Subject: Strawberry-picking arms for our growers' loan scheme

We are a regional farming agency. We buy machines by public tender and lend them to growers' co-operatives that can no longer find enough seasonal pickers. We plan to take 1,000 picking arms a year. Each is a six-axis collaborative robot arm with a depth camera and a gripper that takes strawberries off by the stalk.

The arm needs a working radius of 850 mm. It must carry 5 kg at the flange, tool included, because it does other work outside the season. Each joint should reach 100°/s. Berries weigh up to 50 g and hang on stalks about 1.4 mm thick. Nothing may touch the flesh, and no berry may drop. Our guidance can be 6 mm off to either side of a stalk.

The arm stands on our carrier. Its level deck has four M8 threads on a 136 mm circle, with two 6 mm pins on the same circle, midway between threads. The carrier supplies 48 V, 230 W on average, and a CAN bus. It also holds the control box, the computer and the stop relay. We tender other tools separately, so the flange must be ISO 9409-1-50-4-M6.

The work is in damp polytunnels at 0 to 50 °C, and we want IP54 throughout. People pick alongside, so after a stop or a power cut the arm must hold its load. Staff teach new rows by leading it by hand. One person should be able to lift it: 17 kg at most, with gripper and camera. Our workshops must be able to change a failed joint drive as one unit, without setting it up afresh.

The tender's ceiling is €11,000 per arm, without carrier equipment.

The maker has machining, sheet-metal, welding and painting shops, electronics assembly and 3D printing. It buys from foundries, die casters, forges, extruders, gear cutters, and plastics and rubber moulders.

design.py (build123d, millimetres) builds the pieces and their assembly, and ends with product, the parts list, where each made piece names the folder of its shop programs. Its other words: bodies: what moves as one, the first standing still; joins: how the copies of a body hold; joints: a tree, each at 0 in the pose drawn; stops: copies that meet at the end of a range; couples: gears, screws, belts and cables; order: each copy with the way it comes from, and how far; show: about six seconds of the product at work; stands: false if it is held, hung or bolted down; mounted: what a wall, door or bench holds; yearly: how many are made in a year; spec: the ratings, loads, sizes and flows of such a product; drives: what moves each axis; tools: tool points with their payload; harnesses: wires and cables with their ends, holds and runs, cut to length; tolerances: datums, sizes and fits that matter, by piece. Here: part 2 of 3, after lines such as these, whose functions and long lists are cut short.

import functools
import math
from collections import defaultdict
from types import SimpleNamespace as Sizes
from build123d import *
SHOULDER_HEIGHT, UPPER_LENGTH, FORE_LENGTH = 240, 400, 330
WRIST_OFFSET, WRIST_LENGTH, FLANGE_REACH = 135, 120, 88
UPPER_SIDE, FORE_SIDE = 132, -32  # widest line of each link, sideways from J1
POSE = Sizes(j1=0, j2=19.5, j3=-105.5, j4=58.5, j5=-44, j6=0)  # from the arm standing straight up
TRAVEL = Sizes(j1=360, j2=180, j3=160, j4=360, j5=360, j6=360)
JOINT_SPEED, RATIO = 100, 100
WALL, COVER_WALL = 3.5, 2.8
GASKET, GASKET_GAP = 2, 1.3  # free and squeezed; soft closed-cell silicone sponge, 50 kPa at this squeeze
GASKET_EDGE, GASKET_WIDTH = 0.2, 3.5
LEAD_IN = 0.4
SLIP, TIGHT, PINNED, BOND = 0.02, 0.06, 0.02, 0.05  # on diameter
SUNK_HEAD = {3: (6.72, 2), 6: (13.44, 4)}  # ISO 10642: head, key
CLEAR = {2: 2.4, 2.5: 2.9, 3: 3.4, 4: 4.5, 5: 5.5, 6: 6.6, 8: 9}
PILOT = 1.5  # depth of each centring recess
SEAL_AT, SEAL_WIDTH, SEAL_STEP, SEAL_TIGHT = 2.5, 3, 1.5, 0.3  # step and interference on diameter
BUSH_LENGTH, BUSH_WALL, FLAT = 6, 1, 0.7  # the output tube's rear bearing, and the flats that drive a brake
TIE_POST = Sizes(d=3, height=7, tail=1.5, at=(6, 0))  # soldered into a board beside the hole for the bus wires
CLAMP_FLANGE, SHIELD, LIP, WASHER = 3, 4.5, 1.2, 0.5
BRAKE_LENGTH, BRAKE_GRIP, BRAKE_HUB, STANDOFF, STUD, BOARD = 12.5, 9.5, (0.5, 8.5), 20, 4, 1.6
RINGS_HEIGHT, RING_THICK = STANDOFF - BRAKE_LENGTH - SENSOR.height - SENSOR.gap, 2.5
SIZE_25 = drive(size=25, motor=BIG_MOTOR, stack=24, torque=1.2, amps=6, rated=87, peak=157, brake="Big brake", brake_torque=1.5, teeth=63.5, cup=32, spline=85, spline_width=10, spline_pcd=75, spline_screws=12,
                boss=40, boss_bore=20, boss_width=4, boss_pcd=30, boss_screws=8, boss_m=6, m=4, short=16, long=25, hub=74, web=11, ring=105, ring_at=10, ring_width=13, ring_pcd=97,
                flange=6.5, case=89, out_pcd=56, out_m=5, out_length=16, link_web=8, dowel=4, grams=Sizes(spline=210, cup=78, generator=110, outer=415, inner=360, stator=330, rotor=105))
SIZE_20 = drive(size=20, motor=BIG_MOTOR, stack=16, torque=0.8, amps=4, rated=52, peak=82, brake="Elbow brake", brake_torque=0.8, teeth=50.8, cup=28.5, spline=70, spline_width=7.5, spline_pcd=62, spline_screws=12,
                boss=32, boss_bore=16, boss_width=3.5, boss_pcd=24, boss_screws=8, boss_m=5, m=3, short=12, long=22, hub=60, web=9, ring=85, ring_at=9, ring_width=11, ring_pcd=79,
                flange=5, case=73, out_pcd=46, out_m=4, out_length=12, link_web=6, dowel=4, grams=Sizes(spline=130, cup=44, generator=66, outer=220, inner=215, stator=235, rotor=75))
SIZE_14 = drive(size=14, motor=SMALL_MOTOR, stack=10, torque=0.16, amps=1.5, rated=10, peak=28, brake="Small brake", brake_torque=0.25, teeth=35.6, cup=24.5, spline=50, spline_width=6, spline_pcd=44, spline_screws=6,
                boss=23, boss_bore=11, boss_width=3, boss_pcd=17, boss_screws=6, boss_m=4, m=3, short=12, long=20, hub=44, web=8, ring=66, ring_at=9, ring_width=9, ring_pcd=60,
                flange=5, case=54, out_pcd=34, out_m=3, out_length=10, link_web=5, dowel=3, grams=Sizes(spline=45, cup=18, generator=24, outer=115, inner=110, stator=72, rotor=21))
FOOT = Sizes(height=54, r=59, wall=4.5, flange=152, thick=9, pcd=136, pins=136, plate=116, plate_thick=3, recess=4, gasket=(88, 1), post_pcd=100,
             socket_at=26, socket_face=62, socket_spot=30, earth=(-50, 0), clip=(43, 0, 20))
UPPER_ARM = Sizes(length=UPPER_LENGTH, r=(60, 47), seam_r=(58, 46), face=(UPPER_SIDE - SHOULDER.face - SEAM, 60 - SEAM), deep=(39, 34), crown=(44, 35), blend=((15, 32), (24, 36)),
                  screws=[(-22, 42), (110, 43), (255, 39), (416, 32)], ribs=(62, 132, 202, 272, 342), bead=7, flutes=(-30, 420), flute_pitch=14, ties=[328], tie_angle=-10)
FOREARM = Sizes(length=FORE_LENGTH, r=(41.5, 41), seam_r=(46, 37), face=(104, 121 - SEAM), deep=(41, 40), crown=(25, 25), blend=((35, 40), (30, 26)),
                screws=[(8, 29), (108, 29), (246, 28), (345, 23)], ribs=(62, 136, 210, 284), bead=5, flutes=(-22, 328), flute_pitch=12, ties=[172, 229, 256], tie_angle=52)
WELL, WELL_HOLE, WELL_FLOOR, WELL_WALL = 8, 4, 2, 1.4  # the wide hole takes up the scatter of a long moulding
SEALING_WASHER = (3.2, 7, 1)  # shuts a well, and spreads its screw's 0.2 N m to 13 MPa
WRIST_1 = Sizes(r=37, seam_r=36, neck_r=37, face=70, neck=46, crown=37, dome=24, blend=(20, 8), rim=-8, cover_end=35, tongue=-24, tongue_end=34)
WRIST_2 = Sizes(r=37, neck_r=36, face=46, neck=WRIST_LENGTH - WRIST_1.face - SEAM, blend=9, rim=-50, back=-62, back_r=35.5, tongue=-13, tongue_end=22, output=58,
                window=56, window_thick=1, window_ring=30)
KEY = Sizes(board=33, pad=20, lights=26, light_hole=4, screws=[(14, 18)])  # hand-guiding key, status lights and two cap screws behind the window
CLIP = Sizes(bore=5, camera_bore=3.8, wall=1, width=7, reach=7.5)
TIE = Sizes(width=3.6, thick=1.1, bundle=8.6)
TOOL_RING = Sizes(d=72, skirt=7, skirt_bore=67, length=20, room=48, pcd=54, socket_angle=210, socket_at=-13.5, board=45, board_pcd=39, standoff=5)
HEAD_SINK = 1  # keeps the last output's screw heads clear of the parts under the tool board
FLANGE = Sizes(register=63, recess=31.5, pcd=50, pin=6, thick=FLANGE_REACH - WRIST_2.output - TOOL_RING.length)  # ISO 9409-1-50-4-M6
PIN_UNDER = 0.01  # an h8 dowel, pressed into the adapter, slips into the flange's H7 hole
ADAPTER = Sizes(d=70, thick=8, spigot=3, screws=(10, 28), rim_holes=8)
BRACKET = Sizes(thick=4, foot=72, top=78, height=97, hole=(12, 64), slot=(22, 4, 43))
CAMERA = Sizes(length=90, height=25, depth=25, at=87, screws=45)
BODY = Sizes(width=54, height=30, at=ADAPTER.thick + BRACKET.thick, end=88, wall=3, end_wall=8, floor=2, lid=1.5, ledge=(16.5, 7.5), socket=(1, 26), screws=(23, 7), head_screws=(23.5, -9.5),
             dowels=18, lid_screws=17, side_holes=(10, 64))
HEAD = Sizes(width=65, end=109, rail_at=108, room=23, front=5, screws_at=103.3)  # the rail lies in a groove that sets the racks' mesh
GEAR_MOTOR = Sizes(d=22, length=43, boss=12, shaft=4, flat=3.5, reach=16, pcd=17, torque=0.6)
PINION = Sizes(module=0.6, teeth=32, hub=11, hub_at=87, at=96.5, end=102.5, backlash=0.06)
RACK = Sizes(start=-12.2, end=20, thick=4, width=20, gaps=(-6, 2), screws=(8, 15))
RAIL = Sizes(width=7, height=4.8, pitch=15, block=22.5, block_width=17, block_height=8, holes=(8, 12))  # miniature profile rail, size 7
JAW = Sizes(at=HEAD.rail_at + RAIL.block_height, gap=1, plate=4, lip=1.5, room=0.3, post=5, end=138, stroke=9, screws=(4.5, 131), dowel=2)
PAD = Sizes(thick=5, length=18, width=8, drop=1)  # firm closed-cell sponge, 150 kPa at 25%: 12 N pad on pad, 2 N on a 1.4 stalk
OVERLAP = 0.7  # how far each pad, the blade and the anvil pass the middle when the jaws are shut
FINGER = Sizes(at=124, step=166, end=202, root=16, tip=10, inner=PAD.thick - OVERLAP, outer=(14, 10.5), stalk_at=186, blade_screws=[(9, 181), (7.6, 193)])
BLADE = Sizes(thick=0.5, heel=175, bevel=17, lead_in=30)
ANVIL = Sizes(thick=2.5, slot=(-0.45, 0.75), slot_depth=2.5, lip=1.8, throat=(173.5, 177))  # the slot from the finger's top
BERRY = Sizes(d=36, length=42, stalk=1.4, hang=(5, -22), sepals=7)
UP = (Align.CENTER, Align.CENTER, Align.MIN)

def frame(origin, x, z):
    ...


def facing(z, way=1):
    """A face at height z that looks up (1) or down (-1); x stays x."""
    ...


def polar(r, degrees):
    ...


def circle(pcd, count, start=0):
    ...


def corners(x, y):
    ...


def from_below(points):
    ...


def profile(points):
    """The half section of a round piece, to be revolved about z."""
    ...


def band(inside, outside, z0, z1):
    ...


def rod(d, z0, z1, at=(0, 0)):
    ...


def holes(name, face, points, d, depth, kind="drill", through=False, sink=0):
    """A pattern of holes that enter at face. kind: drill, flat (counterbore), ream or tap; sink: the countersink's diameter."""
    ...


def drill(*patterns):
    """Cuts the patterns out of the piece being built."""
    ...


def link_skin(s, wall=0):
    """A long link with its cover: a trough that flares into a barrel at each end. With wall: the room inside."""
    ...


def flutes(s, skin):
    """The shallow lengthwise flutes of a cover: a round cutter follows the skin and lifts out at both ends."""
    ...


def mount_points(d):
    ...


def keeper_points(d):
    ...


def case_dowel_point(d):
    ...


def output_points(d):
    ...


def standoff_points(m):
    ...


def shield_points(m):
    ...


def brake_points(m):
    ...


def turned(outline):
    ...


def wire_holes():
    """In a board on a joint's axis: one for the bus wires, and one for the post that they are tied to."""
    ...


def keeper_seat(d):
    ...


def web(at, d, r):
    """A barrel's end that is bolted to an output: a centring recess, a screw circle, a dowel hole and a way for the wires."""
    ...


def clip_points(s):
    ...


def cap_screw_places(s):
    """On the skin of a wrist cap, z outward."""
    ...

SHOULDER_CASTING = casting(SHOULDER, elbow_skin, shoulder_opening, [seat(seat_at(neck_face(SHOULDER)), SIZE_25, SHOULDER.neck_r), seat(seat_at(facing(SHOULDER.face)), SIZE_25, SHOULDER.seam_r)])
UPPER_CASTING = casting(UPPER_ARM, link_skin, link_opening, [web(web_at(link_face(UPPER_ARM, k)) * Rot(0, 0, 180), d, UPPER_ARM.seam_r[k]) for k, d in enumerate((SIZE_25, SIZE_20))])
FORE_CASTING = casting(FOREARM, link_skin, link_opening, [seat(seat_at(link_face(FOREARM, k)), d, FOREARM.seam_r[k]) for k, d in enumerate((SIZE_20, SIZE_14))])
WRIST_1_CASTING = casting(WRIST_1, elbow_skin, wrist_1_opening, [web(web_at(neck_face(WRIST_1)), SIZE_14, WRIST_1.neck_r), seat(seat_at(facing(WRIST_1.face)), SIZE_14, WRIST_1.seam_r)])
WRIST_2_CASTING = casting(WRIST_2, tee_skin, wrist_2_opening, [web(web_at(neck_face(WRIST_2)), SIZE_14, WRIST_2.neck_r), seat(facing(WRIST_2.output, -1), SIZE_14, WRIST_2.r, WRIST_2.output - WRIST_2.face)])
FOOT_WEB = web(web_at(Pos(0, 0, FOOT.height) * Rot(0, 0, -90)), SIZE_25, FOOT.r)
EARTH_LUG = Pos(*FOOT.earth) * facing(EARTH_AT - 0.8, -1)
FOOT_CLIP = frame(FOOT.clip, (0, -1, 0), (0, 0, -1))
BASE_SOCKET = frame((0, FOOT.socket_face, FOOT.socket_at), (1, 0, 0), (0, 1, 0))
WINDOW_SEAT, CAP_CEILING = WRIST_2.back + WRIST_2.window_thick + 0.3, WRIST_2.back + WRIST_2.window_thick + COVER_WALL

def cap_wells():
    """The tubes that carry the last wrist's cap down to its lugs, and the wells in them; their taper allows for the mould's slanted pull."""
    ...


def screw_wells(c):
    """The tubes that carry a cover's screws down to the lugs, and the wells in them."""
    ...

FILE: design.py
def cover_outside(c):
    """The skin with what the mould's cavity sinks into it."""
    with BuildPart() as outside:
        add(c.skin())
        add(c.opening(c.gap), mode=Mode.INTERSECT)
        if c.s is WRIST_2:
            revolve(profile([(0, c.s.back), (c.s.window / 2 + 0.6, c.s.back), (c.s.window / 2 + 0.3, WINDOW_SEAT), (0, WINDOW_SEAT)]), Axis.Z, mode=Mode.SUBTRACT)
            with Locations(*[(*p, WINDOW_SEAT) for p in circle(KEY.lights, 4, 45)]):
                Cone(KEY.light_hole / 2 + 1.5, KEY.light_hole / 2, CAP_CEILING - WINDOW_SEAT, align=UP, mode=Mode.SUBTRACT)
            add(cap_wells()[1], mode=Mode.SUBTRACT)
        elif not c.wrist:
            for flute in flutes(c.s, c.skin()):
                add(flute, mode=Mode.SUBTRACT)
            add(screw_wells(c)[1], mode=Mode.SUBTRACT)
    return outside.part


def cover_inside(c):
    return c.skin(COVER_WALL) if c.wrist else c.skin(COVER_WALL).cut(*screw_wells(c)[0])


def cap_holes(c):
    return [*(holes("screw hole", place * Pos(0, 0, -0.2), [(0, 0)], CLEAR[3], COVER_WALL, through=True, sink=SUNK_HEAD[3][0]) for place in cap_screw_places(c.s)),
            *(holes("well's hole", facing(c.rim - WELL_FLOOR, -1), [p], CLEAR[3], WELL_FLOOR, through=True) for p in c.screws)]


def make_cover(c):
    """The five blue covers and caps."""
    with BuildPart() as cover:
        add(cover_outside(c))
        add(cover_inside(c), mode=Mode.SUBTRACT)
        if not c.wrist:  # the tubes' ends stand on the lugs, and set the gasket's squeeze
            add([tube - c.opening(c.gap) - well for tube, well in zip(*screw_wells(c))])
        if c.s is WRIST_2:
            add([tube - well for tube, well in zip(*cap_wells())])
        if c.wrist:
            drill(*cap_holes(c))
    return cover.part


def feather_edges(c):
    """Where the first wrist's rim cuts its wall aslant, the gasket's inner edge is blunted, so that it fills."""
    if c.s is not WRIST_1:
        return []
    with BuildPart(mode=Mode.PRIVATE) as trim:
        with BuildSketch(Plane.YZ), Locations((0, c.s.tongue_end - c.gasket - 0.3)):
            RectangleRounded(41, 60, 3, align=(Align.CENTER, Align.MAX))
        extrude(amount=-c.s.r)
    return [trim.part]


def make_gasket(c):
    """Flat under the long covers, moulded to the stepped rims of the others."""
    with BuildPart() as gasket:
        add(c.skin(GASKET_EDGE))
        add(c.opening(), mode=Mode.INTERSECT)
        add(c.opening(c.gasket), mode=Mode.SUBTRACT)
        add([c.skin(GASKET_EDGE + GASKET_WIDTH), *feather_edges(c)], mode=Mode.SUBTRACT)
        if c.long:
            extrude(gasket.faces().filter_by(GeomType.PLANE).sort_by(Axis.Z)[0], amount=GASKET, dir=(0, 0, 1), mode=Mode.REPLACE)
    return gasket.part


def make_cap_window():
    with BuildPart() as window:
        Cylinder(WRIST_2.window / 2, WRIST_2.window_thick, align=UP)
        revolve(band(WRIST_2.window_ring - 0.3, WRIST_2.window_ring + 0.3, WRIST_2.window_thick - 0.3, WRIST_2.window_thick), Axis.Z, mode=Mode.SUBTRACT)  # engraved round the key, it catches the status light
    return window.part


def make_key_board():
    with BuildPart() as board:  # bonded under the cap, through which it senses a finger
        Cylinder(KEY.board / 2, BOARD, align=UP)
    return board.part


def belly(s, x, side, lift):
    """The point lift off a link's skin, at its tie angle from the flank, where the outer cables are tied."""
    y, z = polar(1, s.tie_angle)
    at, normal = max(link_skin(s).find_intersection_points(Axis((x, 0, 0), (0, side * y, z))), key=lambda hit: side * hit[0].Y)
    return at + Vector(0, normal.Y, normal.Z).normalized() * lift


def make_cable_tie(c, x, side):
    """Drawn tight round the link, its cover and the two outer cables."""
    across = Plane((x, 0, 0), (0, 1, 0), (1, 0, 0))
    cables = across.to_local_coords(belly(c.s, x, side, TIE.bundle / 2))
    girths = [across.to_local_coords(c.skin().split(across.offset(edge * TIE.width / 2)).faces().filter_by(Plane.YZ)[0].outer_wire()) for edge in (1, -1)]
    points = [girth @ (k / 720) for girth in girths for k in range(720)] + [cables + Vector(*polar(TIE.bundle / 2, a)) for a in range(0, 360, 5)]
    ways = [Vector(*polar(1, a)) for a in range(0, 360, 5)]
    touches = [(max(points, key=way.dot), way) for way in ways]
    on_cables = [(Vector(p.X, p.Y) - cables).length < TIE.bundle / 2 + 0.01 for p, _ in touches]
    first = next(k for k in range(len(ways)) if on_cables[k] and not on_cables[k - 1])
    touches, count = touches[first:] + touches[:first], sum(on_cables)
    with BuildPart() as tie:
        with BuildSketch(across):
            for grow, mode in ((TIE.thick, Mode.ADD), (0.02, Mode.SUBTRACT)):
                line = [(p.X + way.X * grow, p.Y + way.Y * grow) for p, way in touches]
                with BuildLine():
                    ThreePointArc(line[0], line[count // 2], line[count - 1])
                    Line(line[count - 1], line[count])
                    Spline(*line[count:])
                    Line(line[-1], line[0])
                make_face(mode=mode)
        extrude(amount=TIE.width / 2, both=True)
        at, way = touches[count // 2]
        with Locations(across.location * frame(Vector(at.X, at.Y) + way * 0.4, (0, 0, 1), way)):  # ratchet head
            Box(6, 6, 4.5, align=UP)
    return tie.part


# ================================================================ tool ring and flange
TOOL_WEB = web(Pos(), SIZE_14, TOOL_RING.d / 2)
TOOL_SOCKET = Rot(0, 0, TOOL_RING.socket_angle) * frame((TOOL_RING.d / 2 - 1, 0, TOOL_RING.socket_at), (0, 0, 1), (1, 0, 0))
TOOL_BOARD_POINTS = [polar(TOOL_RING.board_pcd / 2, a) for a in (45, 135, 270)]


def tool_ring_outline():
    t, w, back = TOOL_RING, TOOL_WEB, -SIZE_14.link_web
    return ([(t.d / 2, -t.length, LEAD_IN), (t.d / 2, t.skirt, LEAD_IN)],
            [(t.room / 2, -t.length, LEAD_IN), (t.room / 2, back), (w.passage / 2, back), (w.passage / 2, 0), (w.bore / 2, 0), (w.bore / 2, PILOT, LEAD_IN), (t.skirt_bore / 2, PILOT), (t.skirt_bore / 2, t.skirt)])


def tool_ring_holes():
    return [*TOOL_WEB.holes, holes("standoffs", Pos(), TOOL_BOARD_POINTS, 2.5, SIZE_14.link_web, "tap", True),
            holes("spot faces", facing(-SIZE_14.link_web, -1), output_points(SIZE_14), 6, HEAD_SINK, "flat"),
            holes("flange screws", facing(-TOOL_RING.length, -1), circle(TOOL_RING.pcd, 6), 3, 7, "tap"),
            holes("socket face", TOOL_SOCKET * Pos(0, 0, 1), [(0, 0)], 12, 1, "flat"), holes("socket thread", TOOL_SOCKET, [(0, 0)], 8, 11.5, "tap", True)]


def make_tool_ring():
    with BuildPart() as ring:
        revolve(turned(tool_ring_outline()), Axis.Z)
        drill(*tool_ring_holes())
    return ring.part


def make_wrist_seal_band():
    """Stretched over the last bearing; its lip runs on the end of the tool ring's skirt."""
    bore, r, width = SIZE_14.ring / 2 - 0.75, TOOL_RING.d / 2, WRIST_2.output - WRIST_2.face - TOOL_RING.skirt
    with BuildPart() as seal:
        revolve(profile([(bore, 1.8), (r - 0.9, 1.8), (r - 2, -0.7), (r - 1.3, -0.7), (r, 1), (r, width), (bore, width)]), Axis.Z)
    return seal.part


def tool_flange_outline():
    f, spigot = FLANGE, (TOOL_RING.room - SLIP) / 2
    return ([(spigot, -f.thick - 1, LEAD_IN), (spigot, -f.thick), (TOOL_RING.d / 2 - 1, -f.thick), (TOOL_RING.d / 2 - 1, -6.5, 1), (f.register / 2, -6.5), (f.register / 2, 0, 0.5)],
            [(19, -f.thick - 1), (19, -8), (0, -8), (0, -6), (f.recess / 2, -6), (f.recess / 2, 0, 0.5)])


def tool_flange_holes():
    return [holes("tool screws", Pos(), circle(FLANGE.pcd, 4, 45), 6, FLANGE.thick + 1, "tap", True), holes("tool pin", Pos(), [(0, FLANGE.pcd / 2)], FLANGE.pin, 6, "ream"),
            holes("screw holes", Pos(), circle(TOOL_RING.pcd, 6), CLEAR[3], FLANGE.thick, through=True), holes("counterbores", Pos(), circle(TOOL_RING.pcd, 6), 6, 3.5, "flat")]


def make_tool_flange():
    outside, inside = tool_flange_outline()
    with BuildPart() as flange:
        revolve(profile(outside + inside[::-1]), Axis.Z)
        drill(*tool_flange_holes())
    return flange.part


def make_tool_board():
    with BuildPart() as board:
        with BuildSketch():
            Circle(TOOL_RING.board / 2 + 0.5)
            add(wire_holes(), mode=Mode.SUBTRACT)
            with Locations(*from_below(TOOL_BOARD_POINTS)):
                Circle(1.35, mode=Mode.SUBTRACT)
        extrude(amount=BOARD)
    return board.part


# ================================================================ gripper and camera: z runs out from the tool flange, the jaws open along x
def adapter_outline():
    a, spigot = ADAPTER, (FLANGE.recess - SLIP) / 2
    return [(spigot, -a.spigot, 0.5), (spigot, 0), (a.d / 2, 0, 0.5), (a.d / 2, a.thick, 0.5)], [(12, -a.spigot), (12, a.thick)]


def adapter_holes():
    top = facing(ADAPTER.thick)
    return [holes("flange screws", top, circle(FLANGE.pcd, 4, 45), CLEAR[6], ADAPTER.thick, through=True, sink=SUNK_HEAD[6][0] + 0.4),
            holes("pin hole", top, [(0, FLANGE.pcd / 2)], FLANGE.pin - PIN_UNDER - PINNED, ADAPTER.thick, "ream", True), holes("bracket screws", top, corners(*ADAPTER.screws), 4, ADAPTER.thick, "tap", True)]


def adapter_rim_holes():
    rim = frame((ADAPTER.d / 2, 0, ADAPTER.thick / 2), (0, 0, 1), (1, 0, 0))
    return [holes("rim mounting", Rot(0, 0, 360 * k / ADAPTER.rim_holes) * rim, [(0, 0)], 3, 3, "tap") for k in range(ADAPTER.rim_holes)]


def make_adapter():
    with BuildPart() as adapter:
        revolve(turned(adapter_outline()), Axis.Z)
        drill(*adapter_holes(), *adapter_rim_holes())
    return adapter.part


CAMERA_POINTS = [(side * CAMERA.screws / 2, CAMERA.at) for side in (1, -1)]


def bracket_holes():
    return [holes("gripper screws", facing(0, -1), corners(*BODY.screws), CLEAR[3], BRACKET.thick, through=True, sink=SUNK_HEAD[3][0] + 0.4)]


def bracket_blank():
    b = BRACKET
    with BuildSketch() as blank:
        with BuildLine():
            Polyline((b.foot / 2, 0), (b.top / 2, b.height), (-b.top / 2, b.height), (-b.foot / 2, 0))
            ThreePointArc((-b.foot / 2, 0), (0, -b.foot / 2), (b.foot / 2, 0))
        make_face()
        fillet(blank.vertices().group_by(Axis.Y)[-1], 7)
        with Locations((0, b.hole[1])):
            Circle(b.hole[0] / 2, mode=Mode.SUBTRACT)
        with Locations((0, b.slot[2])):
            SlotOverall(*b.slot[:2], mode=Mode.SUBTRACT)
        with Locations(*CAMERA_POINTS):
            Circle(CLEAR[3] / 2, mode=Mode.SUBTRACT)
        with Locations(*corners(*ADAPTER.screws)):
            Circle(CLEAR[4] / 2, mode=Mode.SUBTRACT)
    return blank.sketch


def make_camera_bracket():
    with BuildPart() as bracket:
        extrude(bracket_blank(), amount=BRACKET.thick, dir=(0, 0, 1))
        drill(*bracket_holes())
    return bracket.part


CAMERA_HOLES = holes("mounting threads", facing(0, -1), from_below(CAMERA_POINTS), 3, 5, "tap", True)


def make_camera():
    c = CAMERA
    with BuildPart() as camera:
        with BuildSketch(), Locations((0, c.at)):
            SlotOverall(c.length, c.height)
        extrude(amount=c.depth)
        fillet(camera.edges().group_by(Axis.Z)[0], 4)
        fillet(camera.edges().group_by(Axis.Z)[-1], 0.8)
        with BuildSketch(Plane.XY.offset(c.depth)), Locations((0, c.at)):
            SlotOverall(c.length - 4, c.height - 4)
        extrude(amount=-1, mode=Mode.SUBTRACT)
        drill(CAMERA_HOLES)
    return camera.part


def make_camera_window():
    c = CAMERA
    with BuildPart() as window:
        with BuildSketch(Plane.XY.offset(c.depth - 1)), Locations((0, c.at)):
            SlotOverall(c.length - 4, c.height - 4)
        extrude(amount=0.9)
        drill(holes("two imagers, projector and colour lens", facing(c.depth), [(x, c.at) for x in (-32, -17, 12, 33)], 8, 0.5))
    return window.part


LID_AT, MOTOR_AT = BODY.lid - BODY.height / 2, BODY.end - BODY.end_wall
ROOM = Sizes(width=BODY.width - 2 * BODY.wall, length=MOTOR_AT - BODY.at - BODY.end_wall, middle=(BODY.at + BODY.end) / 2, corner=4.5)
GRIPPER_SOCKET = frame((BODY.width / 2, *BODY.socket), (0, 0, 1), (1, 0, 0))
GRIPPER_SIDE = frame((BODY.width / 2, 0, BODY.side_holes[1]), (0, 0, 1), (1, 0, 0))
SIDE_POINTS = corners(BODY.side_holes[0], BODY.side_holes[0])  # the first two break into the room, and are plugged
GRIPPER_CLIP = frame((-BODY.width / 2, -5, 30), (0, -1, 1), (-1, 0, 0))  # takes the pull off the camera's plug
HEAD_POINTS = [BODY.head_screws, tuple(-v for v in BODY.head_screws)]
LID_POINTS = corners(BODY.lid_screws, (BODY.end - BODY.at - BODY.end_wall) / 2)
GRIPPER_BOARD_POINTS = [(20, 25), (-20, 25), (-20, -25), (20, -14)]


def underside(y):
    """Looking into the gripper's body from its lid: x across, y along the tool from the body's middle."""
    return frame((0, y, ROOM.middle), (1, 0, 0), (0, -1, 0))


def gripper_body_holes():
    front = facing(BODY.end)
    return [holes("lid screws", underside(LID_AT), LID_POINTS, 2.5, 5.5, "tap"), holes("board screws", underside(BODY.ledge[1]), GRIPPER_BOARD_POINTS, 2.5, 4.1, "tap"),
            holes("motor boss", facing(MOTOR_AT + BODY.wall), [(0, 0)], GEAR_MOTOR.boss, BODY.wall, "ream", True),
            holes("motor screws", facing(MOTOR_AT + BODY.wall), circle(GEAR_MOTOR.pcd, 4, 45), CLEAR[2.5], BODY.wall, through=True),
            holes("head screws", front, HEAD_POINTS, 3, 5.5, "tap"), holes("dowels", front, circle(2 * BODY.dowels, 2), 3 - PINNED, 5, "ream"),
            holes("bracket screws", facing(BODY.at, -1), corners(*BODY.screws), 3, 5.5, "tap"), holes("socket thread", GRIPPER_SOCKET, [(0, 0)], 8, BODY.wall + 1.5, "tap", True),
            holes("clip screw", GRIPPER_CLIP, [(0, 0)], 3, BODY.wall, "tap", True)]


def gripper_side_holes():
    return [holes("side mounting", GRIPPER_SIDE, SIDE_POINTS[:2], 3, BODY.wall + 0.1, "tap", True), holes("side mounting", GRIPPER_SIDE, SIDE_POINTS[2:], 3, BODY.wall, "tap")]


def make_gripper_body():
    with BuildPart() as body:
        with BuildSketch(Plane(underside(LID_AT))):
            Rectangle(BODY.width, BODY.end - BODY.at)
        extrude(amount=LID_AT - BODY.height / 2)
        for width, floor in ((ROOM.width, BODY.ledge[1]), (2 * BODY.ledge[0], BODY.height / 2 - BODY.floor)):
            with BuildSketch(Plane(underside(LID_AT))):
                RectangleRounded(width, ROOM.length, ROOM.corner)
            extrude(amount=LID_AT - floor, mode=Mode.SUBTRACT)
        add(rod(HEAD.room, MOTOR_AT + BODY.wall, BODY.end), mode=Mode.SUBTRACT)
        drill(*gripper_body_holes(), *gripper_side_holes())
    return body.part


def make_gripper_lid():
    with BuildPart() as lid:
        with BuildSketch():
            RectangleRounded(BODY.width, BODY.end - BODY.at - 0.6, 1)
            with Locations(*LID_POINTS):
                Circle(CLEAR[2.5] / 2, mode=Mode.SUBTRACT)
        extrude(amount=BODY.lid)
    return lid.part


def make_gripper_board():
    with BuildPart() as board:
        with BuildSketch():
            RectangleRounded(ROOM.width - 1, ROOM.length - 1, ROOM.corner)
            with Locations((0, ROOM.length / 2)):  # it straddles the motor
                RectangleRounded(GEAR_MOTOR.d + 1, 2 * GEAR_MOTOR.length + 2, 2, mode=Mode.SUBTRACT)
            with Locations(*GRIPPER_BOARD_POINTS):
                Circle(1.35, mode=Mode.SUBTRACT)
        extrude(amount=BOARD)
    return board.part


PITCH_RADIUS = PINION.module * PINION.teeth / 2
RACK_LINE = PITCH_RADIUS - PINION.module + RACK.thick / 2
RACK_TOP, RACK_BACK = JAW.at - JAW.lip, RACK_LINE + RACK.thick / 2
RACK_SLOT = Sizes(width=5, start=RACK.start + 1.5, end=RACK.end + JAW.stroke - 1.5, floor=RACK_TOP - RACK.width - 0.5)  # its ends stop the rack both ways, so the motor's stall passes no carriage
RAIL_POINTS = [(RAIL.pitch * (k - 1.5), 0) for k in range(4)]
BLOCK_POINTS = [(JAW.gap + RAIL.block / 2 + x, y) for x, y in corners(RAIL.holes[0] / 2, RAIL.holes[1] / 2)]
RACK_POINTS = [(x, RACK_LINE) for x in RACK.screws]
JAW_BACK = JAW.gap + RAIL.block
FINGER_BACK = JAW_BACK - JAW.post


def gripper_head_holes():
    front = facing(HEAD.end)
    return [holes("rail screws", facing(HEAD.rail_at), RAIL_POINTS, 2, HEAD.front - 0.5, "tap"), holes("screw holes", front, HEAD_POINTS, CLEAR[3], HEAD.end - BODY.end, through=True),
            holes("counterbores", front, HEAD_POINTS, 6, HEAD.end - HEAD.screws_at, "flat"), holes("dowels", facing(BODY.end, -1), circle(2 * BODY.dowels, 2), 3.05, 5.5, "ream")]


def head_side_holes():
    return [holes("side mounting", frame((side * HEAD.width / 2, 0, (BODY.end + HEAD.rail_at) / 2), (0, 0, 1), (side, 0, 0)), [(0, 0)], 3, 4, "tap") for side in (1, -1)]


def make_gripper_head():
    with BuildPart() as head:
        with BuildSketch(Plane.XY.offset(BODY.end)):
            RectangleRounded(HEAD.width, BODY.height, 2)
        extrude(amount=HEAD.end - BODY.end)
        add(rod(HEAD.room, BODY.end, HEAD.end - HEAD.front), mode=Mode.SUBTRACT)
        with BuildSketch(Plane.XY.offset(RACK_SLOT.floor)):
            for side in (1, -1):
                with Locations((side * (RACK_SLOT.start + RACK_SLOT.end) / 2, side * RACK_LINE)):
                    SlotCenterToCenter(RACK_SLOT.end - RACK_SLOT.start, RACK_SLOT.width)
        extrude(amount=RACK.width, mode=Mode.SUBTRACT)
        with Locations((0, 0, HEAD.rail_at)):
            Box(HEAD.width, RAIL.width + SLIP, HEAD.end - HEAD.rail_at, align=UP, mode=Mode.SUBTRACT)
        drill(*gripper_head_holes(), *head_side_holes())
    return head.part


GEAR_MOTOR_HOLES = holes("mounting threads", Pos(), circle(GEAR_MOTOR.pcd, 4, 45), 2.5, 4, "tap", True)


def make_gear_motor():
    g = GEAR_MOTOR
    with BuildPart() as motor:
        revolve(profile([(0, -g.length), (g.d / 2 - 1, -g.length, 0.5), (g.d / 2 - 1, 4 - g.length), (g.d / 2, 4 - g.length), (g.d / 2, 0, 0.3), (g.boss / 2 - 0.01, 0), (g.boss / 2 - 0.01, 2, 0.3),
                         (g.shaft / 2 + 0.02, 2), (g.shaft / 2 + 0.02, -8), (0, -8)]), Axis.Z)
        drill(GEAR_MOTOR_HOLES)
    return motor.part


def make_gear_motor_shaft():
    g = GEAR_MOTOR
    with BuildPart() as shaft:
        revolve(profile([(0, -8), (g.shaft / 2 - 0.005, -8), (g.shaft / 2 - 0.005, g.reach, 0.3), (0, g.reach)]), Axis.Z)
        with Locations((0, g.flat, g.reach - 8)):
            Box(g.shaft, g.shaft, 8, align=UP, mode=Mode.SUBTRACT)
    return shaft.part


PINION_SCREW = frame((0, PINION.hub / 2, (PINION.hub_at + PINION.at) / 2), (0, 0, 1), (0, 1, 0))


def pinion_outline():
    p, tip = PINION, PITCH_RADIUS + PINION.module
    return [(p.hub / 2, p.hub_at, LEAD_IN), (p.hub / 2, p.at), (tip, p.at), (tip, p.end)], [(GEAR_MOTOR.shaft / 2, p.hub_at), (GEAR_MOTOR.shaft / 2, p.end)]


def pinion_holes():
    return [holes("set screw", PINION_SCREW, [(0, 0)], 3, PINION.hub / 2 - 1.3, "tap", True)]


def make_pinion():
    p, pressure = PINION, math.radians(20)
    base, root, tip = PITCH_RADIUS * math.cos(pressure), PITCH_RADIUS - 1.25 * p.module, PITCH_RADIUS + p.module + 0.05

    def flank(r, side):
        roll = math.acos(min(base / r, 1))
        half_gap = (math.pi * p.module / 2 + p.backlash) / (2 * PITCH_RADIUS) - (math.tan(pressure) - pressure) + math.tan(roll) - roll
        return polar(r, side * math.degrees(half_gap))

    with BuildSketch() as gap:
        with BuildLine():
            for side in (1, -1):
                Line(flank(root, side), flank(base, side))
                ThreePointArc(flank(base, side), flank(PITCH_RADIUS, side), flank(tip, side))
            for r in (root, tip):
                Line(flank(r, 1), flank(r, -1))
        make_face()
    with BuildPart() as pinion:
        revolve(turned(pinion_outline()), Axis.Z)
        with BuildSketch(Plane.XY.offset(p.at)), PolarLocations(0, p.teeth, 180 / p.teeth):
            add(gap.sketch)
        extrude(amount=p.end - p.at, dir=(0, 0, 1), mode=Mode.SUBTRACT)
        drill(*pinion_holes())
    return pinion.part


def rack_holes():
    return [holes("jaw screws", facing(RACK_TOP), RACK_POINTS, 2, 5.5, "tap")]


def make_rack():
    m, slope = PINION.module, math.tan(math.radians(20))
    half = math.pi * m / 4 + PINION.backlash / 2
    with BuildPart() as rack:
        with BuildSketch(Plane.XY.offset(RACK_TOP - RACK.width)):
            with Locations(((RACK.start + RACK.end) / 2, RACK_LINE)):
                Rectangle(RACK.end - RACK.start, RACK.thick)
            with Locations(*[(k * math.pi * m, PITCH_RADIUS) for k in range(RACK.gaps[0], RACK.gaps[1] + 1)]):
                Polygon(*[(side * (half - slope * y), y) for side, y in ((-1, -m), (1, -m), (1, 1.25 * m), (-1, 1.25 * m))], align=None, mode=Mode.SUBTRACT)
        extrude(amount=RACK.width)
        drill(*rack_holes())
    return rack.part


def jaw_side(x):
    return frame((x, 0, JAW.screws[1]), (0, 1, 0), (1, 0, 0))


FINGER_SCREWS, FINGER_DOWELS = circle(2 * JAW.screws[0], 2), circle(2 * JAW.screws[0], 2, 90)
JAW_DATUM, JAW_CHANNEL = (RAIL.block_width + SLIP) / 2, RAIL.block_width / 2 + JAW.room


def jaw_holes():
    plate, post = facing(JAW.at + JAW.plate), jaw_side(JAW_BACK)
    return [holes("carriage screws", plate, BLOCK_POINTS, CLEAR[2], JAW.plate, through=True), holes("rack screws", plate, RACK_POINTS, CLEAR[2], JAW.plate + JAW.lip, through=True),
            holes("finger screws", post, FINGER_SCREWS, CLEAR[3], JAW.post, through=True), holes("finger dowels", post, FINGER_DOWELS, JAW.dowel - PINNED, JAW.post, "ream", True)]


def make_jaw():
    """Its sole has a lip against the carriage's datum edge and a shoulder behind the rack: they set the mesh."""
    near, far, top = -JAW_DATUM - JAW.lip, RACK_BACK + JAW.lip, JAW.at + JAW.plate
    with BuildPart() as jaw:
        with BuildSketch(Plane.YZ.offset(JAW.gap)):
            Polygon((near, top), (near, RACK_TOP + 0.5), (-JAW_DATUM, RACK_TOP + 0.5), (-JAW_DATUM, JAW.at), (JAW_CHANNEL, JAW.at), (JAW_CHANNEL, RACK_TOP), (RACK_BACK, RACK_TOP),
                    (RACK_BACK, RACK_TOP - JAW.lip), (far, RACK_TOP - JAW.lip), (far, top), align=None)
        extrude(amount=RAIL.block)
        with Locations((JAW_BACK, near, top)):
            Box(JAW.post, far - near, JAW.end - top, align=(Align.MAX, Align.MIN, Align.MIN))
        drill(*jaw_holes())
    return jaw.part


def rail_section(gap=0):
    with BuildSketch(Plane.YZ) as section:
        Rectangle(RAIL.width + 2 * gap, RAIL.height + gap, align=(Align.CENTER, Align.MIN))
        with Locations((RAIL.width / 2, 3.3), (-RAIL.width / 2, 3.3)):
            Circle(0.7 - gap, mode=Mode.SUBTRACT)
    return section.sketch


def make_rail():
    with BuildPart() as bar:
        extrude(rail_section(), amount=HEAD.width / 2, both=True)
        drill(holes("screws", facing(RAIL.height), RAIL_POINTS, CLEAR[2], RAIL.height), holes("heads", facing(RAIL.height), RAIL_POINTS, 4.2, 2.3))
    return bar.part


BLOCK_HOLES = holes("mounting threads", facing(RAIL.block_height), BLOCK_POINTS, 2, 2.8, "tap", True)


def make_carriage():
    with BuildPart() as block:
        with Locations((JAW.gap + RAIL.block / 2, 0, 1.5)):
            Box(RAIL.block, RAIL.block_width, RAIL.block_height - 1.5, align=UP)
        extrude(rail_section(0.015), amount=HEAD.width, both=True, mode=Mode.SUBTRACT)
        drill(BLOCK_HOLES)
    return block.part


FINGER_TOP = frame((0, FINGER.tip / 2, FINGER.end), (1, 0, 0), (0, 1, 0))  # blade and anvil lie here: y runs back from the tips
BLADE_POINTS = [(x, FINGER.end - z) for x, z in FINGER.blade_screws]  # staggered, so that a blade fits one way only
ANVIL_POINTS = [(-x, y) for x, y in BLADE_POINTS]
INSERT = Sizes(d=4, length=5)
FINGER_DOWEL_HOLES = holes("dowels", jaw_side(FINGER_BACK), FINGER_DOWELS, JAW.dowel, 5.5, "ream")


def make_finger():
    f = FINGER
    with BuildPart() as finger:
        with BuildSketch(Plane.XZ):
            Polygon((8, f.at), (FINGER_BACK, f.at), (FINGER_BACK, JAW.end + 6), (f.outer[0], f.step), (f.outer[1], f.end), (f.inner, f.end), (f.inner, JAW.end - 4), (8, f.at + 4), align=None)
        extrude(amount=f.root / 2, both=True)
        with BuildSketch(Plane.YZ):
            Polygon((f.root / 2, f.step - 4), (f.root / 2, f.end), (f.tip / 2 - 2, f.end), (f.tip / 2, f.end - 4), (f.tip / 2, f.step), align=None)
            mirror(about=Plane.YZ)
        extrude(amount=FINGER_BACK, mode=Mode.SUBTRACT)
        drill(holes("inserts", jaw_side(FINGER_BACK), FINGER_SCREWS, INSERT.d, INSERT.length + 1.5), FINGER_DOWEL_HOLES, holes("blade screws", FINGER_TOP, BLADE_POINTS, 1.7, f.tip))
    return finger.part


def make_pad():
    with BuildPart() as pad:
        with BuildSketch():
            RectangleRounded(PAD.width, PAD.length, 1)
        extrude(amount=PAD.thick)
    return pad.part


def cutter_blank():
    """Its front slopes from the finger's face to the edge, and leads a stalk in between the pads."""
    length, slope = FINGER.end - BLADE.heel, PAD.thick / math.tan(math.radians(BLADE.lead_in))
    with BuildSketch(mode=Mode.PRIVATE) as blank:
        Polygon((-OVERLAP, length), (-OVERLAP, slope), (FINGER.inner, 0), (FINGER.outer[1], 0), (FINGER.outer[0] - 1, length), align=None)
        fillet(blank.vertices().sort_by(Axis.X)[-2:], 1.5)
        with Locations(*BLADE_POINTS):
            Circle(1.2, mode=Mode.SUBTRACT)
    return blank.sketch


def make_blade():
    edge = -OVERLAP
    with BuildPart() as blade:
        extrude(cutter_blank(), amount=BLADE.thick)
        with BuildSketch(Plane.XZ):
            Polygon((edge, 0.05), (edge + 3, 0.05 + 3 * math.tan(math.radians(BLADE.bevel))), (edge, 2), align=None)
        extrude(amount=BLADE.heel - FINGER.end, mode=Mode.SUBTRACT)
    return blade.part


def make_anvil():
    """The blade passes through the stalk into its slot. Its arm lies across the throat, over the blade, and stops a stalk before the blade's heel."""
    a, (low, high), length = ANVIL, ANVIL.slot, FINGER.end - BLADE.heel
    with BuildPart() as anvil:
        with BuildSketch(Plane.XY.offset(-a.lip)):
            add(cutter_blank().mirror(Plane.YZ))
        extrude(amount=a.lip + a.thick, dir=(0, 0, 1))
        with BuildSketch(Plane.XZ):
            with Locations((-FINGER.inner, 0)):  # rebate for the finger, which backs the cut
                Rectangle(FINGER.outer[0], a.lip, align=Align.MAX)
            Polygon((OVERLAP, high + 0.3), (OVERLAP - 0.5, high), (OVERLAP - a.slot_depth, high), (OVERLAP - a.slot_depth, low), (OVERLAP - 0.5, low), (OVERLAP, low - 0.3), align=None)
        extrude(amount=-length, mode=Mode.SUBTRACT)
        with BuildSketch(Plane.XY.offset(high + 0.3)), Locations((-FINGER.outer[1], FINGER.end - a.throat[1])):
            RectangleRounded(FINGER.outer[1] + 2 * JAW.stroke + 1, a.throat[1] - a.throat[0], 1, align=Align.MIN)
        extrude(amount=a.thick)
    return anvil.part


def make_tapping_screw():
    with BuildPart() as screw:
        revolve(profile([(0, -6.5), (1.1, -6.5, 0.6), (1.1, 0), (2, 0), (2, 1.6, 0.6), (0, 1.6)]), Axis.Z)
        with BuildSketch(Plane.XY.offset(1.6)):
            Rectangle(2, 0.5)
            Rectangle(0.5, 2)
        extrude(amount=-1, mode=Mode.SUBTRACT)
    return screw.part


PLUG = Sizes(width=12, height=11, length=19)


def make_angled_plug():
    """On the gripper's socket; its cable leaves along x."""
    with BuildPart() as plug:
        with Locations((-PLUG.width / 2, 0, 2.5)):
            Box(PLUG.length + PLUG.width / 2, PLUG.width, PLUG.height, align=(Align.MIN, Align.CENTER, Align.MIN))
        fillet(plug.edges(), 1.5)
        add(rod(8, 2.5, 8), mode=Mode.SUBTRACT)
    return plug.part


def make_strawberry():
    r, h = BERRY.d / 2, BERRY.length
    with BuildPart() as berry:
        with BuildSketch(Plane.XZ):
            with BuildLine():
                Bezier((r / 3, 0), (1.5 * r, 0), (r, -0.6 * h), (r / 2, -h), (0, -h))
                Polyline((0, -h), (0, 0), (r / 3, 0))
            make_face()
        revolve(axis=Axis.Z)
    return berry.part


def make_strawberry_stalk():
    """From between the pads down to the sepals."""
    lean, (x, z) = 90 - POSE.j2 - POSE.j3 - POSE.j4, BERRY.hang
    with BuildPart() as stalk:
        with BuildLine(Plane.XZ) as path:
            Line(polar(3, lean), polar(-6, lean))
            Spline(polar(-6, lean), (x, z), tangents=[polar(-1, lean), (0, -1)])
        with BuildSketch(Plane((x, 0, z))):
            Circle(BERRY.stalk / 2)
        sweep(path=path.wire())
        with BuildSketch(Plane((x, 0, z))):
            Polygon(*[polar(BERRY.d / (7 if k % 2 else 2.2), 180 * k / BERRY.sepals) for k in range(2 * BERRY.sepals)], align=None)
        extrude(amount=1)
    return stalk.part


# ================================================================ where each link stands
UPRIGHT = Rot(0, 0, POSE.j1) * Pos(0, 0, SHOULDER_HEIGHT)
UPPER_LINE = UPRIGHT * Rot(0, POSE.j2, 0)
FORE_LINE = UPPER_LINE * Pos(0, 0, UPPER_LENGTH) * Rot(0, POSE.j3, 0)
WRIST_LINE = FORE_LINE * Pos(0, WRIST_OFFSET, FORE_LENGTH) * Rot(0, POSE.j4, 0)
AT_SHOULDER = UPRIGHT * frame((0, 0, 0), (0, 0, -1), (0, 1, 0))
AT_UPPER = UPPER_LINE * frame((0, UPPER_SIDE, 0), (0, 0, 1), (0, -1, 0))
AT_FORE = FORE_LINE * frame((0, FORE_SIDE, 0), (0, 0, 1), (0, 1, 0))
AT_WRIST_1 = WRIST_LINE * Rot(0, 0, -90)
AT_WRIST_2 = WRIST_LINE * Rot(0, 0, POSE.j5) * frame((0, 0, WRIST_LENGTH), (0, 0, -1), (-1, 0, 0))
AT_TOOL = AT_WRIST_2 * Pos(0, 0, FLANGE_REACH) * Rot(0, 0, 90 + POSE.j6)
AT_TOOL_RING = AT_TOOL * facing(WRIST_2.output - FLANGE_REACH, -1)

# ================================================================ copies, bodies, joins and the order of assembly
PLACES, BODIES, JOINS, JOINTS, COUPLES, DRIVES = defaultdict(list), {"base": []}, [], [], [], []


def point(place, x=0, y=0, z=0):
    return [round(v, 3) for v in (place * Pos(x, y, z)).position]


def way(place, x=0, y=0, z=0):
    return [round(v, 7) for v in (place * Pos(x, y, z)).position - place.position]


def copy(name, body, place):
    PLACES[name].append(place)
    BODIES.setdefault(body, []).append(f"{name}-{len(PLACES[name])}")
    return BODIES[body][-1]


def put(names, comes_from, travel):
    return {"put": names if isinstance(names, list) else [names], "from": comes_from, "travel": travel}


def screwed(name, body, face, points, travel=30):
    """The step that drives one screw at each point of a face."""
    return put([copy(name, body, face * Pos(*p)) for p in points], way(face, z=1), travel)


def cap_screw(m, length):
    return f"Screw M{m}x{length}, thread lock"

def stainless_screw(m, length):
    return f"Stainless screw M{m}x{length}, thread lock"


def group(name, steps, comes_from, travel):
    return [{"group": name, "steps": steps}, put("@" + name, comes_from, travel)]


def with_post(label, name, body, place, travel):
    """A board, the tie post that is soldered into it, and the steps that fit the two."""
    board, post = copy(name, body, place), copy("Tie post", body, place * Pos(*TIE_POST.at, BOARD))
    JOINS.append([post, board, "solder"])
    return board, post, group(label + " board set", [{"put": [board]}, put(post, way(place, z=1), 10)], way(place, z=1), travel)


def cartridge(joint, d, fixed, out, holder, carried, inverted=False):
    """One joint's drive: its case lies at fixed in the body holder, its output at out in the body carried. Inverted: the case rides on the moving link."""
    m, size, motor, spins = d.motor, f" {d.size}", d.motor.name + " ", joint + " rotor"
    rear, front, far = way(fixed, z=1), way(fixed, z=-1), d.board_at + 10
    case, stator = copy("Drive case" + size, holder, fixed), copy("Motor stator" + size, holder, fixed)
    shaft, rotor = copy("Rotor shaft" + size, spins, fixed), copy("Motor rotor" + size, spins, fixed)
    balls = [[copy(motor + "ball bearing outer ring", holder, fixed * Pos(0, 0, z)), copy(motor + "ball bearing inner ring", spins, fixed * Pos(0, 0, z))] for z in (d.front_ball, d.rear_ball)]
    shield = copy(motor + "end shield", holder, fixed * Pos(0, 0, d.case_end))
    generator, cup = copy("Wave generator" + size, spins, fixed), copy("Flexspline" + size, carried, out)
    outer, inner = copy("Output bearing outer ring" + size, holder, fixed), copy("Output bearing inner ring" + size, carried, out)
    tube, liner = copy("Output shaft" + size, carried, out), copy("Bore liner" + size, carried, out * Pos(0, 0, 0.5))
    dowel = copy(f"Dowel {d.dowel}x10", carried, out * Pos(d.out_pcd / 2, 0, -5))
    clocking = copy(f"Dowel {d.m}x10", holder, fixed * Pos(*case_dowel_point(d), d.seat - 5))
    seal, bush = copy(motor + "tube seal", spins, fixed * facing(d.spline_at, -1)), copy(motor + "tube bush", spins, fixed * Pos(0, 0, d.rings_at + 1.5 - BUSH_LENGTH))
    brake, hub, disc = (copy(d.brake + part, body, fixed * Pos(0, 0, d.brake_at)) for part, body in (("", holder), (" hub", spins), (" disc", spins)))
    fast, slow = copy(motor + "motor encoder ring", spins, fixed * Pos(0, 0, d.rings_at)), copy(motor + "output encoder ring", carried, out * Pos(0, 0, d.rings_end - RING_THICK))
    board, post, board_steps = with_post(joint, motor + "drive board", holder, fixed * Pos(0, 0, d.board_at), 10)
    JOINS.extend([[stator, case, "glue"], [rotor, shaft, "glue"], [generator, shaft, "press"], [hub, shaft, "glue"], [fast, shaft, "glue"], [slow, tube, "glue"], [liner, tube, "press"],
                  [seal, shaft, "press"], [bush, shaft, "press"], [dowel, inner, "press"], [clocking, case, "press"], [balls[0][0], case, "glue"], *[[ring, shaft, "press"] for _, ring in balls]])
    steps = [{"put": [case]}, put(clocking, rear, 12), put(stator, rear, 50), put(balls[0], rear, 60),
             *group(joint + " rotor set", [{"put": [shaft]}, put(seal, front, 10), put(bush, rear, 10), put(rotor, rear, 70), put(balls[1], rear, 40)], rear, 80),
             put(copy(motor + "preload washer", holder, fixed * Pos(0, 0, d.rear_ball + m.ball[2])), rear, 30), put(shield, rear, 30),
             screwed(cap_screw(2.5, 10), holder, fixed * facing(d.brake_at), shield_points(m)),
             put(copy("Circular spline" + size, holder, fixed), front, 30),
             screwed(cap_screw(d.m, d.short), holder, fixed * facing(d.spline_at, -1), circle(d.spline_pcd, d.spline_screws), 35), put(generator, front, 30),
             *group(joint + " output set", [{"put": [outer, inner]}, put(dowel, front, 12), put(cup, rear, 20), put(tube, rear, 50),
                                            screwed(cap_screw(d.boss_m, d.short), carried, out * facing(d.web + d.boss_width + CLAMP_FLANGE), circle(d.boss_pcd, d.boss_screws), far),
                                            put(liner, front, far)], front, far),
             screwed(cap_screw(d.m, d.short), holder, fixed * facing(keeper_seat(d), -1), keeper_points(d)),
             put([brake, hub, disc], rear, 25), screwed(cap_screw(2.5, 14), holder, fixed * facing(d.brake_at + BRAKE_GRIP), brake_points(m)), put(fast, rear, 15), put(slow, rear, 10),
             screwed("Long standoff", holder, fixed * facing(d.brake_at), standoff_points(m)), *board_steps,
             screwed(cap_screw(2.5, 6), holder, fixed * facing(d.board_at + BOARD), standoff_points(m))]
    parent, child = (carried, holder) if inverted else (holder, carried)
    axis, angle, travel = way(UPRIGHT, y=1) if joint in ("J2", "J3", "J4") else rear if inverted else front, getattr(POSE, joint.lower()), getattr(TRAVEL, joint.lower())
    JOINTS.extend([{"name": joint, "type": "hinge", "on": parent, "moves": child, "at": point(fixed, z=d.ring_at + d.ring_width / 2), "axis": axis, "range": [-travel - angle, travel - angle]},
                   {"name": spins, "type": "hinge", "on": holder, "moves": spins, "at": point(fixed, z=d.stack_at), "axis": axis}])
    COUPLES.append({"follows": spins, "drive": joint, "ratio": RATIO if inverted else -RATIO, "between": [generator, cup], "unit": True})
    DRIVES.append({"joint": joint, "by": [stator, rotor], "rated": d.rated, "peak": d.peak, "speed": JOINT_SPEED, "brake": True})
    fit = [*group(joint + " drive", steps, front, far + 20), screwed(cap_screw(d.m, d.long), holder, fixed * facing(d.ring_at, -1), mount_points(d), 45)]
    return Sizes(name=joint, d=d, fixed=fixed, out=out, holder=holder, carried=carried, stator=stator, brake=brake, board=board, post=post, standoffs=steps[-4]["put"],
                 fit=fit, front=front, rear=rear, last=steps[-1]["put"][0])


def sealed(j, housing):
    """The steps that put a cartridge and its lip seal into a housing."""
    seal = copy(f"Lip seal {j.d.size}", j.holder, j.fixed * Pos(0, 0, SEAL_AT))
    JOINS.append([seal, housing, "press"])
    return [*j.fit, put(seal, j.front, 15)]


def bolted(j, travel, sunk=0):
    return screwed(cap_screw(j.d.out_m, j.d.out_length), j.carried, j.out * facing(sunk - j.d.link_web, -1), output_points(j.d), travel)


def clipped(c, body, at):
    face = at * facing(c.rim, -1)
    return [put([copy("Cable clip", body, face * Pos(*p)) for p in clip_points(c.s)], way(face, z=1), 15),
            screwed("Screw M3x8, nylon patch", body, face * Pos(0, 0, 2 * CLIP.wall), clip_points(c.s))]


def covered(name, c, body, at, housing, comes_from=(0, 0, -1), inside=None):
    """inside: a piece that is bonded into the cover first."""
    gasket, cover, out = copy(name + " gasket", body, at), copy(name + " cover", body, at), way(at, *comes_from)
    JOINS.append([gasket, housing, "glue"])
    screws = [screwed("Sunk screw M3x8, nylon patch", body, at * place * Pos(0, 0, -0.2), [(0, 0)], 15) for place in cap_screw_places(c.s)] if c.wrist else []
    if c.screws:
        floor = at * facing(c.rim - WELL_FLOOR, -1)
        screws += [screwed("Sealing washer", body, floor, c.screws, 55), screwed("Screw M3x8, nylon patch", body, floor * Pos(0, 0, SEALING_WASHER[2]), c.screws, 55)]
    fit = group(name + " cover set", [{"put": [cover]}, put(inside, way(at, z=1), 20)], out, 60) if inside else [put(cover, out, 60)]
    return [put(gasket, out, 60), *fit, *screws]


def gripper_side(k):
    """One jaw with its carriage, rack and finger; the first carries the blade, the second the anvil that it cuts into."""
    at, body = AT_TOOL * Rot(0, 0, 180 * k), ("blade jaw", "anvil jaw")[k]
    carriage, rack, jaw, finger = copy("Rail carriage", body, at * Pos(0, 0, HEAD.rail_at)), copy("Rack", body, at), copy("Jaw", body, at), copy("Finger", body, at)
    pad = copy("Finger pad", body, at * frame((FINGER.inner, PAD.drop * (2 * k - 1), BLADE.heel + PAD.length / 2), (0, 1, 0), (-1, 0, 0)))
    inserts = [copy("Threaded insert", body, at * jaw_side(FINGER_BACK) * Pos(*p)) for p in FINGER_SCREWS]
    dowels = [copy(f"Dowel {JAW.dowel}x10", body, at * jaw_side(JAW_BACK - 10) * Pos(*p)) for p in FINGER_DOWELS]
    JOINS.extend([[pad, finger, "glue"], *[[dowel, jaw, "press"] for dowel in dowels], *[[insert, finger, "press"] for insert in inserts]])  # the knurled inserts are pressed in hot
    JOINTS.append({"name": body, "type": "slide", "on": "tool", "moves": body, "at": point(at, RAIL.block / 2, 0, HEAD.rail_at + 3), "axis": way(at, x=1), "range": [0, JAW.stroke]})
    COUPLES.append({"follows": body, "drive": "grip", "ratio": math.radians(PITCH_RADIUS), "between": [rack, "Pinion-1"]})
    plate, top, outward, above = at * facing(JAW.at + JAW.plate), AT_TOOL * FINGER_TOP, way(at, z=1), way(AT_TOOL, y=1)
    cutter = ([put(copy("Anvil", body, top), above, 15), screwed("Blade screw", body, top * Pos(0, 0, ANVIL.thick), ANVIL_POINTS, 15)] if k
              else [put(copy("Blade", body, top), way(at, x=1), 25), screwed("Blade screw", body, top * Pos(0, 0, BLADE.thick), BLADE_POINTS, 15)])
    return Sizes(carriage=[put(carriage, way(at, x=1), 40), put(rack, outward, 30)], cutter=cutter,
                 jaw=[put(jaw, outward, 30), screwed(stainless_screw(2, 6), body, plate, BLOCK_POINTS), screwed(stainless_screw(2, 10), body, plate, RACK_POINTS)],
                 finger=[*group(body + " finger", [{"put": [finger]}, put(inserts, way(at, x=1), 10), put(pad, way(at, x=-1), 10)], above, 25),
                         put(dowels, way(at, x=1), 15), screwed(stainless_screw(3, 10), body, at * jaw_side(JAW_BACK), FINGER_SCREWS)])


J1 = cartridge("J1", SIZE_25, AT_SHOULDER * SHOULDER_CASTING.ends[0].at, FOOT_WEB.at, "shoulder", "base", inverted=True)
J2 = cartridge("J2", SIZE_25, AT_SHOULDER * SHOULDER_CASTING.ends[1].at, AT_UPPER * UPPER_CASTING.ends[0].at, "shoulder", "upper arm")
J3 = cartridge("J3", SIZE_20, AT_FORE * FORE_CASTING.ends[0].at, AT_UPPER * UPPER_CASTING.ends[1].at, "forearm", "upper arm", inverted=True)
J4 = cartridge("J4", SIZE_14, AT_FORE * FORE_CASTING.ends[1].at, AT_WRIST_1 * WRIST_1_CASTING.ends[0].at, "forearm", "wrist 1")
J5 = cartridge("J5", SIZE_14, AT_WRIST_1 * WRIST_1_CASTING.ends[1].at, AT_WRIST_2 * WRIST_2_CASTING.ends[0].at, "wrist 1", "wrist 2")
J6 = cartridge("J6", SIZE_14, AT_WRIST_2 * WRIST_2_CASTING.ends[1].at, AT_TOOL_RING, "wrist 2", "tool")
GRIP_TURN = math.degrees(JAW.stroke / PITCH_RADIUS)
OUTWARD, INWARD, BELOW, DOWN = way(AT_TOOL, z=1), way(AT_TOOL, z=-1), way(AT_TOOL, y=-1), [0, 0, -1]
JOINTS.append({"name": "grip", "type": "hinge", "on": "tool", "moves": "pinion", "at": point(AT_TOOL, z=MOTOR_AT), "axis": INWARD, "range": [0, GRIP_TURN]})
DRIVES.append({"joint": "grip", "by": ["Gear motor-1", "Gear motor shaft-1"], "rated": GEAR_MOTOR.torque, "peak": GEAR_MOTOR.torque, "speed": 240})  # its bridge limits the current, to spare the carriages
SIDES = [gripper_side(k) for k in (0, 1)]
AT_PADS = Pos(*point(AT_TOOL, z=FINGER.stalk_at))
AT_TOOL_BOARD = AT_TOOL_RING * facing(-SIZE_14.link_web - TOOL_RING.standoff, -1)
TOOL_BOARD, TOOL_POST, TOOL_BOARD_STEPS = with_post("tool", "Tool board", "tool", AT_TOOL_BOARD, 20)
TIES = [(f"Forearm tie {'ABC'[k]}", FORE_CASTING, x, 1, "forearm", AT_FORE) for k, x in enumerate(FOREARM.ties)] + [("Upper arm tie", UPPER_CASTING, UPPER_ARM.ties[0], -1, "upper arm", AT_UPPER)]

GRIPPER_STEPS = [
    {"put": [copy("Gripper body", "tool", AT_TOOL)]}, put([copy("Dowel 3x10", "tool", AT_TOOL * Pos(*p, BODY.end - 5)) for p in circle(2 * BODY.dowels, 2)], OUTWARD, 12),
    {"put": [copy("Gear motor", "tool", AT_TOOL * Pos(0, 0, MOTOR_AT)), copy("Gear motor shaft", "pinion", AT_TOOL * Pos(0, 0, MOTOR_AT))], "path": [way(AT_TOOL, z=-GEAR_MOTOR.reach - 0.5), way(AT_TOOL, y=-40)]},
    screwed(cap_screw(2.5, 6), "tool", AT_TOOL * facing(MOTOR_AT + BODY.wall), circle(GEAR_MOTOR.pcd, 4, 45)),
    put(copy("Pinion", "pinion", AT_TOOL), OUTWARD, 20), screwed("Set screw M3x4, thread lock", "pinion", AT_TOOL * PINION_SCREW, [(0, 0)], 8),
    put(copy("Gripper board", "tool", AT_TOOL * underside(BODY.ledge[1])), BELOW, 35), screwed(cap_screw(2.5, 5), "tool", AT_TOOL * underside(BODY.ledge[1] - BOARD), GRIPPER_BOARD_POINTS),
    screwed("Gripper socket", "tool", AT_TOOL * GRIPPER_SOCKET, [(0, 0)]), screwed("Set screw M3x3, thread lock", "tool", AT_TOOL * GRIPPER_SIDE, SIDE_POINTS[:2], 8),
    put(copy("Gripper lid", "tool", AT_TOOL * underside(LID_AT)), BELOW, 10), screwed(stainless_screw(2.5, 6), "tool", AT_TOOL * underside(-BODY.height / 2), LID_POINTS),
    put(copy("Gripper head", "tool", AT_TOOL), OUTWARD, 25), screwed(stainless_screw(3, 20), "tool", AT_TOOL * facing(HEAD.screws_at), HEAD_POINTS),
    put(copy("Profile rail", "tool", AT_TOOL * Pos(0, 0, HEAD.rail_at)), OUTWARD, 10), screwed(stainless_screw(2, 6), "tool", AT_TOOL * facing(HEAD.rail_at + RAIL.height - 2.3), RAIL_POINTS),
    *[step for side in SIDES for step in side.carriage], *[step for side in SIDES for step in side.jaw], *[step for side in SIDES for step in side.finger], *SIDES[1].cutter, *SIDES[0].cutter,
    put(copy("Camera bracket", "tool", AT_TOOL * Pos(0, 0, ADAPTER.thick)), INWARD, 10), screwed("Sunk screw M3x8, nylon patch", "tool", AT_TOOL * facing(ADAPTER.thick + 0.2, -1), corners(*BODY.screws))]

ORDER = [
    {"put": [copy("Shoulder", "shoulder", AT_SHOULDER)]}, *sealed(J1, "Shoulder-1"), put(copy("Foot", "base", Pos()), DOWN, 15), bolted(J1, 70),
    screwed("Base connector", "base", BASE_SOCKET, [(0, 0)]),
    put(copy("Earth washer", "base", EARTH_LUG), DOWN, 50), screwed("Earth screw", "base", EARTH_LUG * Pos(0, 0, WASHER), [(0, 0)], 50),
    put(copy("Cable clip", "base", FOOT_CLIP), DOWN, 35), screwed("Screw M3x8, nylon patch", "base", FOOT_CLIP * Pos(0, 0, 2 * CLIP.wall), [(0, 0)], 50),
    *sealed(J2, "Shoulder-1"), put(copy("Upper arm", "upper arm", AT_UPPER), J2.front, 15), bolted(J2, 75),
    *group("forearm set", [{"put": [copy("Forearm", "forearm", AT_FORE)]}, *sealed(J3, "Forearm-1"), *sealed(J4, "Forearm-1")], J3.rear, 40), bolted(J3, 75),
    *clipped(UPPER_CASTING, "upper arm", AT_UPPER), *clipped(FORE_CASTING, "forearm", AT_FORE),
    put(copy("Wrist 1", "wrist 1", AT_WRIST_1), J4.front, 15), bolted(J4, 95), *sealed(J5, "Wrist 1-1"),
    put(copy("Wrist 2", "wrist 2", AT_WRIST_2), J5.front, 15), bolted(J5, 95), *J6.fit,
    put(copy("Wrist seal band", "wrist 2", J6.fixed * Pos(0, 0, TOOL_RING.skirt)), OUTWARD, 25), put(copy("Tool ring", "tool", AT_TOOL_RING), OUTWARD, 20), bolted(J6, 35, HEAD_SINK),
    screwed("Short standoff", "tool", AT_TOOL_RING * facing(-SIZE_14.link_web, -1), from_below(TOOL_BOARD_POINTS)),
    *TOOL_BOARD_STEPS, screwed(cap_screw(2.5, 5), "tool", AT_TOOL_BOARD * Pos(0, 0, BOARD), from_below(TOOL_BOARD_POINTS)),
    screwed("Tool socket", "tool", AT_TOOL_RING * TOOL_SOCKET, [(0, 0)]),
    put(copy("Tool flange", "tool", AT_TOOL), OUTWARD, 10), screwed(cap_screw(3, 12), "tool", AT_TOOL * facing(-3.5), circle(TOOL_RING.pcd, 6)),
    put(copy("Foot gasket", "base", Pos(0, 0, FOOT.recess - FOOT.gasket[1])), DOWN, 10), put(copy("Foot plate", "base", Pos(0, 0, 0.2)), DOWN, 10), screwed("Sunk screw M3x8, nylon patch", "base", facing(0.2, -1), circle(FOOT.post_pcd, 4, 45)),
    *covered("Shoulder", SHOULDER_CASTING, "shoulder", AT_SHOULDER, "Shoulder-1"), *covered("Upper arm", UPPER_CASTING, "upper arm", AT_UPPER, "Upper arm-1"),
    *covered("Forearm", FORE_CASTING, "forearm", AT_FORE, "Forearm-1"), *covered("Wrist 1", WRIST_1_CASTING, "wrist 1", AT_WRIST_1, "Wrist 1-1", (-0.7, 0, -0.7)),
    *covered("Wrist 2", WRIST_2_CASTING, "wrist 2", AT_WRIST_2, "Wrist 2-1", (-0.07, 0, -1), copy("Key board", "wrist 2", AT_WRIST_2 * Pos(0, 0, CAP_CEILING))),
    put(copy("Cap window", "wrist 2", AT_WRIST_2 * facing(WINDOW_SEAT, -1)), INWARD, 10),
    *group("adapter set", [{"put": [copy("Adapter", "tool", AT_TOOL)]}, put(copy("Dowel 6x12, h8", "tool", AT_TOOL * Pos(0, FLANGE.pcd / 2, -6)), INWARD, 15)], OUTWARD, 15),
    screwed("Sunk screw M6x16, thread lock", "tool", AT_TOOL * facing(ADAPTER.thick - 0.2), circle(FLANGE.pcd, 4, 45)),
    *group("gripper", GRIPPER_STEPS, OUTWARD, 20), screwed("Bracket screw, nylon patch", "tool", AT_TOOL * facing(BODY.at), corners(*ADAPTER.screws)),
    put([copy(name, "tool", AT_TOOL * Pos(0, 0, BODY.at)) for name in ("Depth camera", "Camera window")], OUTWARD, 20),
    screwed("Camera screw, nylon patch", "tool", AT_TOOL * facing(ADAPTER.thick, -1), from_below(CAMERA_POINTS)),
    put(copy("Camera cable clip", "tool", AT_TOOL * GRIPPER_CLIP), way(AT_TOOL, x=-1), 15), screwed("Screw M3x5, nylon patch", "tool", AT_TOOL * GRIPPER_CLIP * Pos(0, 0, 2 * CLIP.wall), [(0, 0)]),
    put(copy("Gripper plug", "tool", AT_TOOL * GRIPPER_SOCKET), way(AT_TOOL, x=1), 20),
    *[{"put": [copy(name, body, at)], "in_place": "tied"} for name, _, _, _, body, at in TIES],
    put([copy("Strawberry stalk", "anvil jaw", AT_PADS), copy("Strawberry", "anvil jaw", AT_PADS * Pos(BERRY.hang[0], 0, BERRY.hang[1]))], BELOW, 20)]
JOINS += [["Wrist seal band-1", "Wrist 2-1", "glue"], ["Cap window-1", "Wrist 2 cover-1", "glue"], ["Key board-1", "Wrist 2 cover-1", "glue"], ["Dowel 6x12, h8-1", "Adapter-1", "press"],
          *[[name, "Gripper body-1", "press"] for name in GRIPPER_STEPS[1]["put"]], *[[name + "-1", body.capitalize() + "-1", "tie"] for name, _, _, _, body, _ in TIES]]


# ================================================================ wiring
def spot(place, *points):
    return [point(place, *p) for p in points]
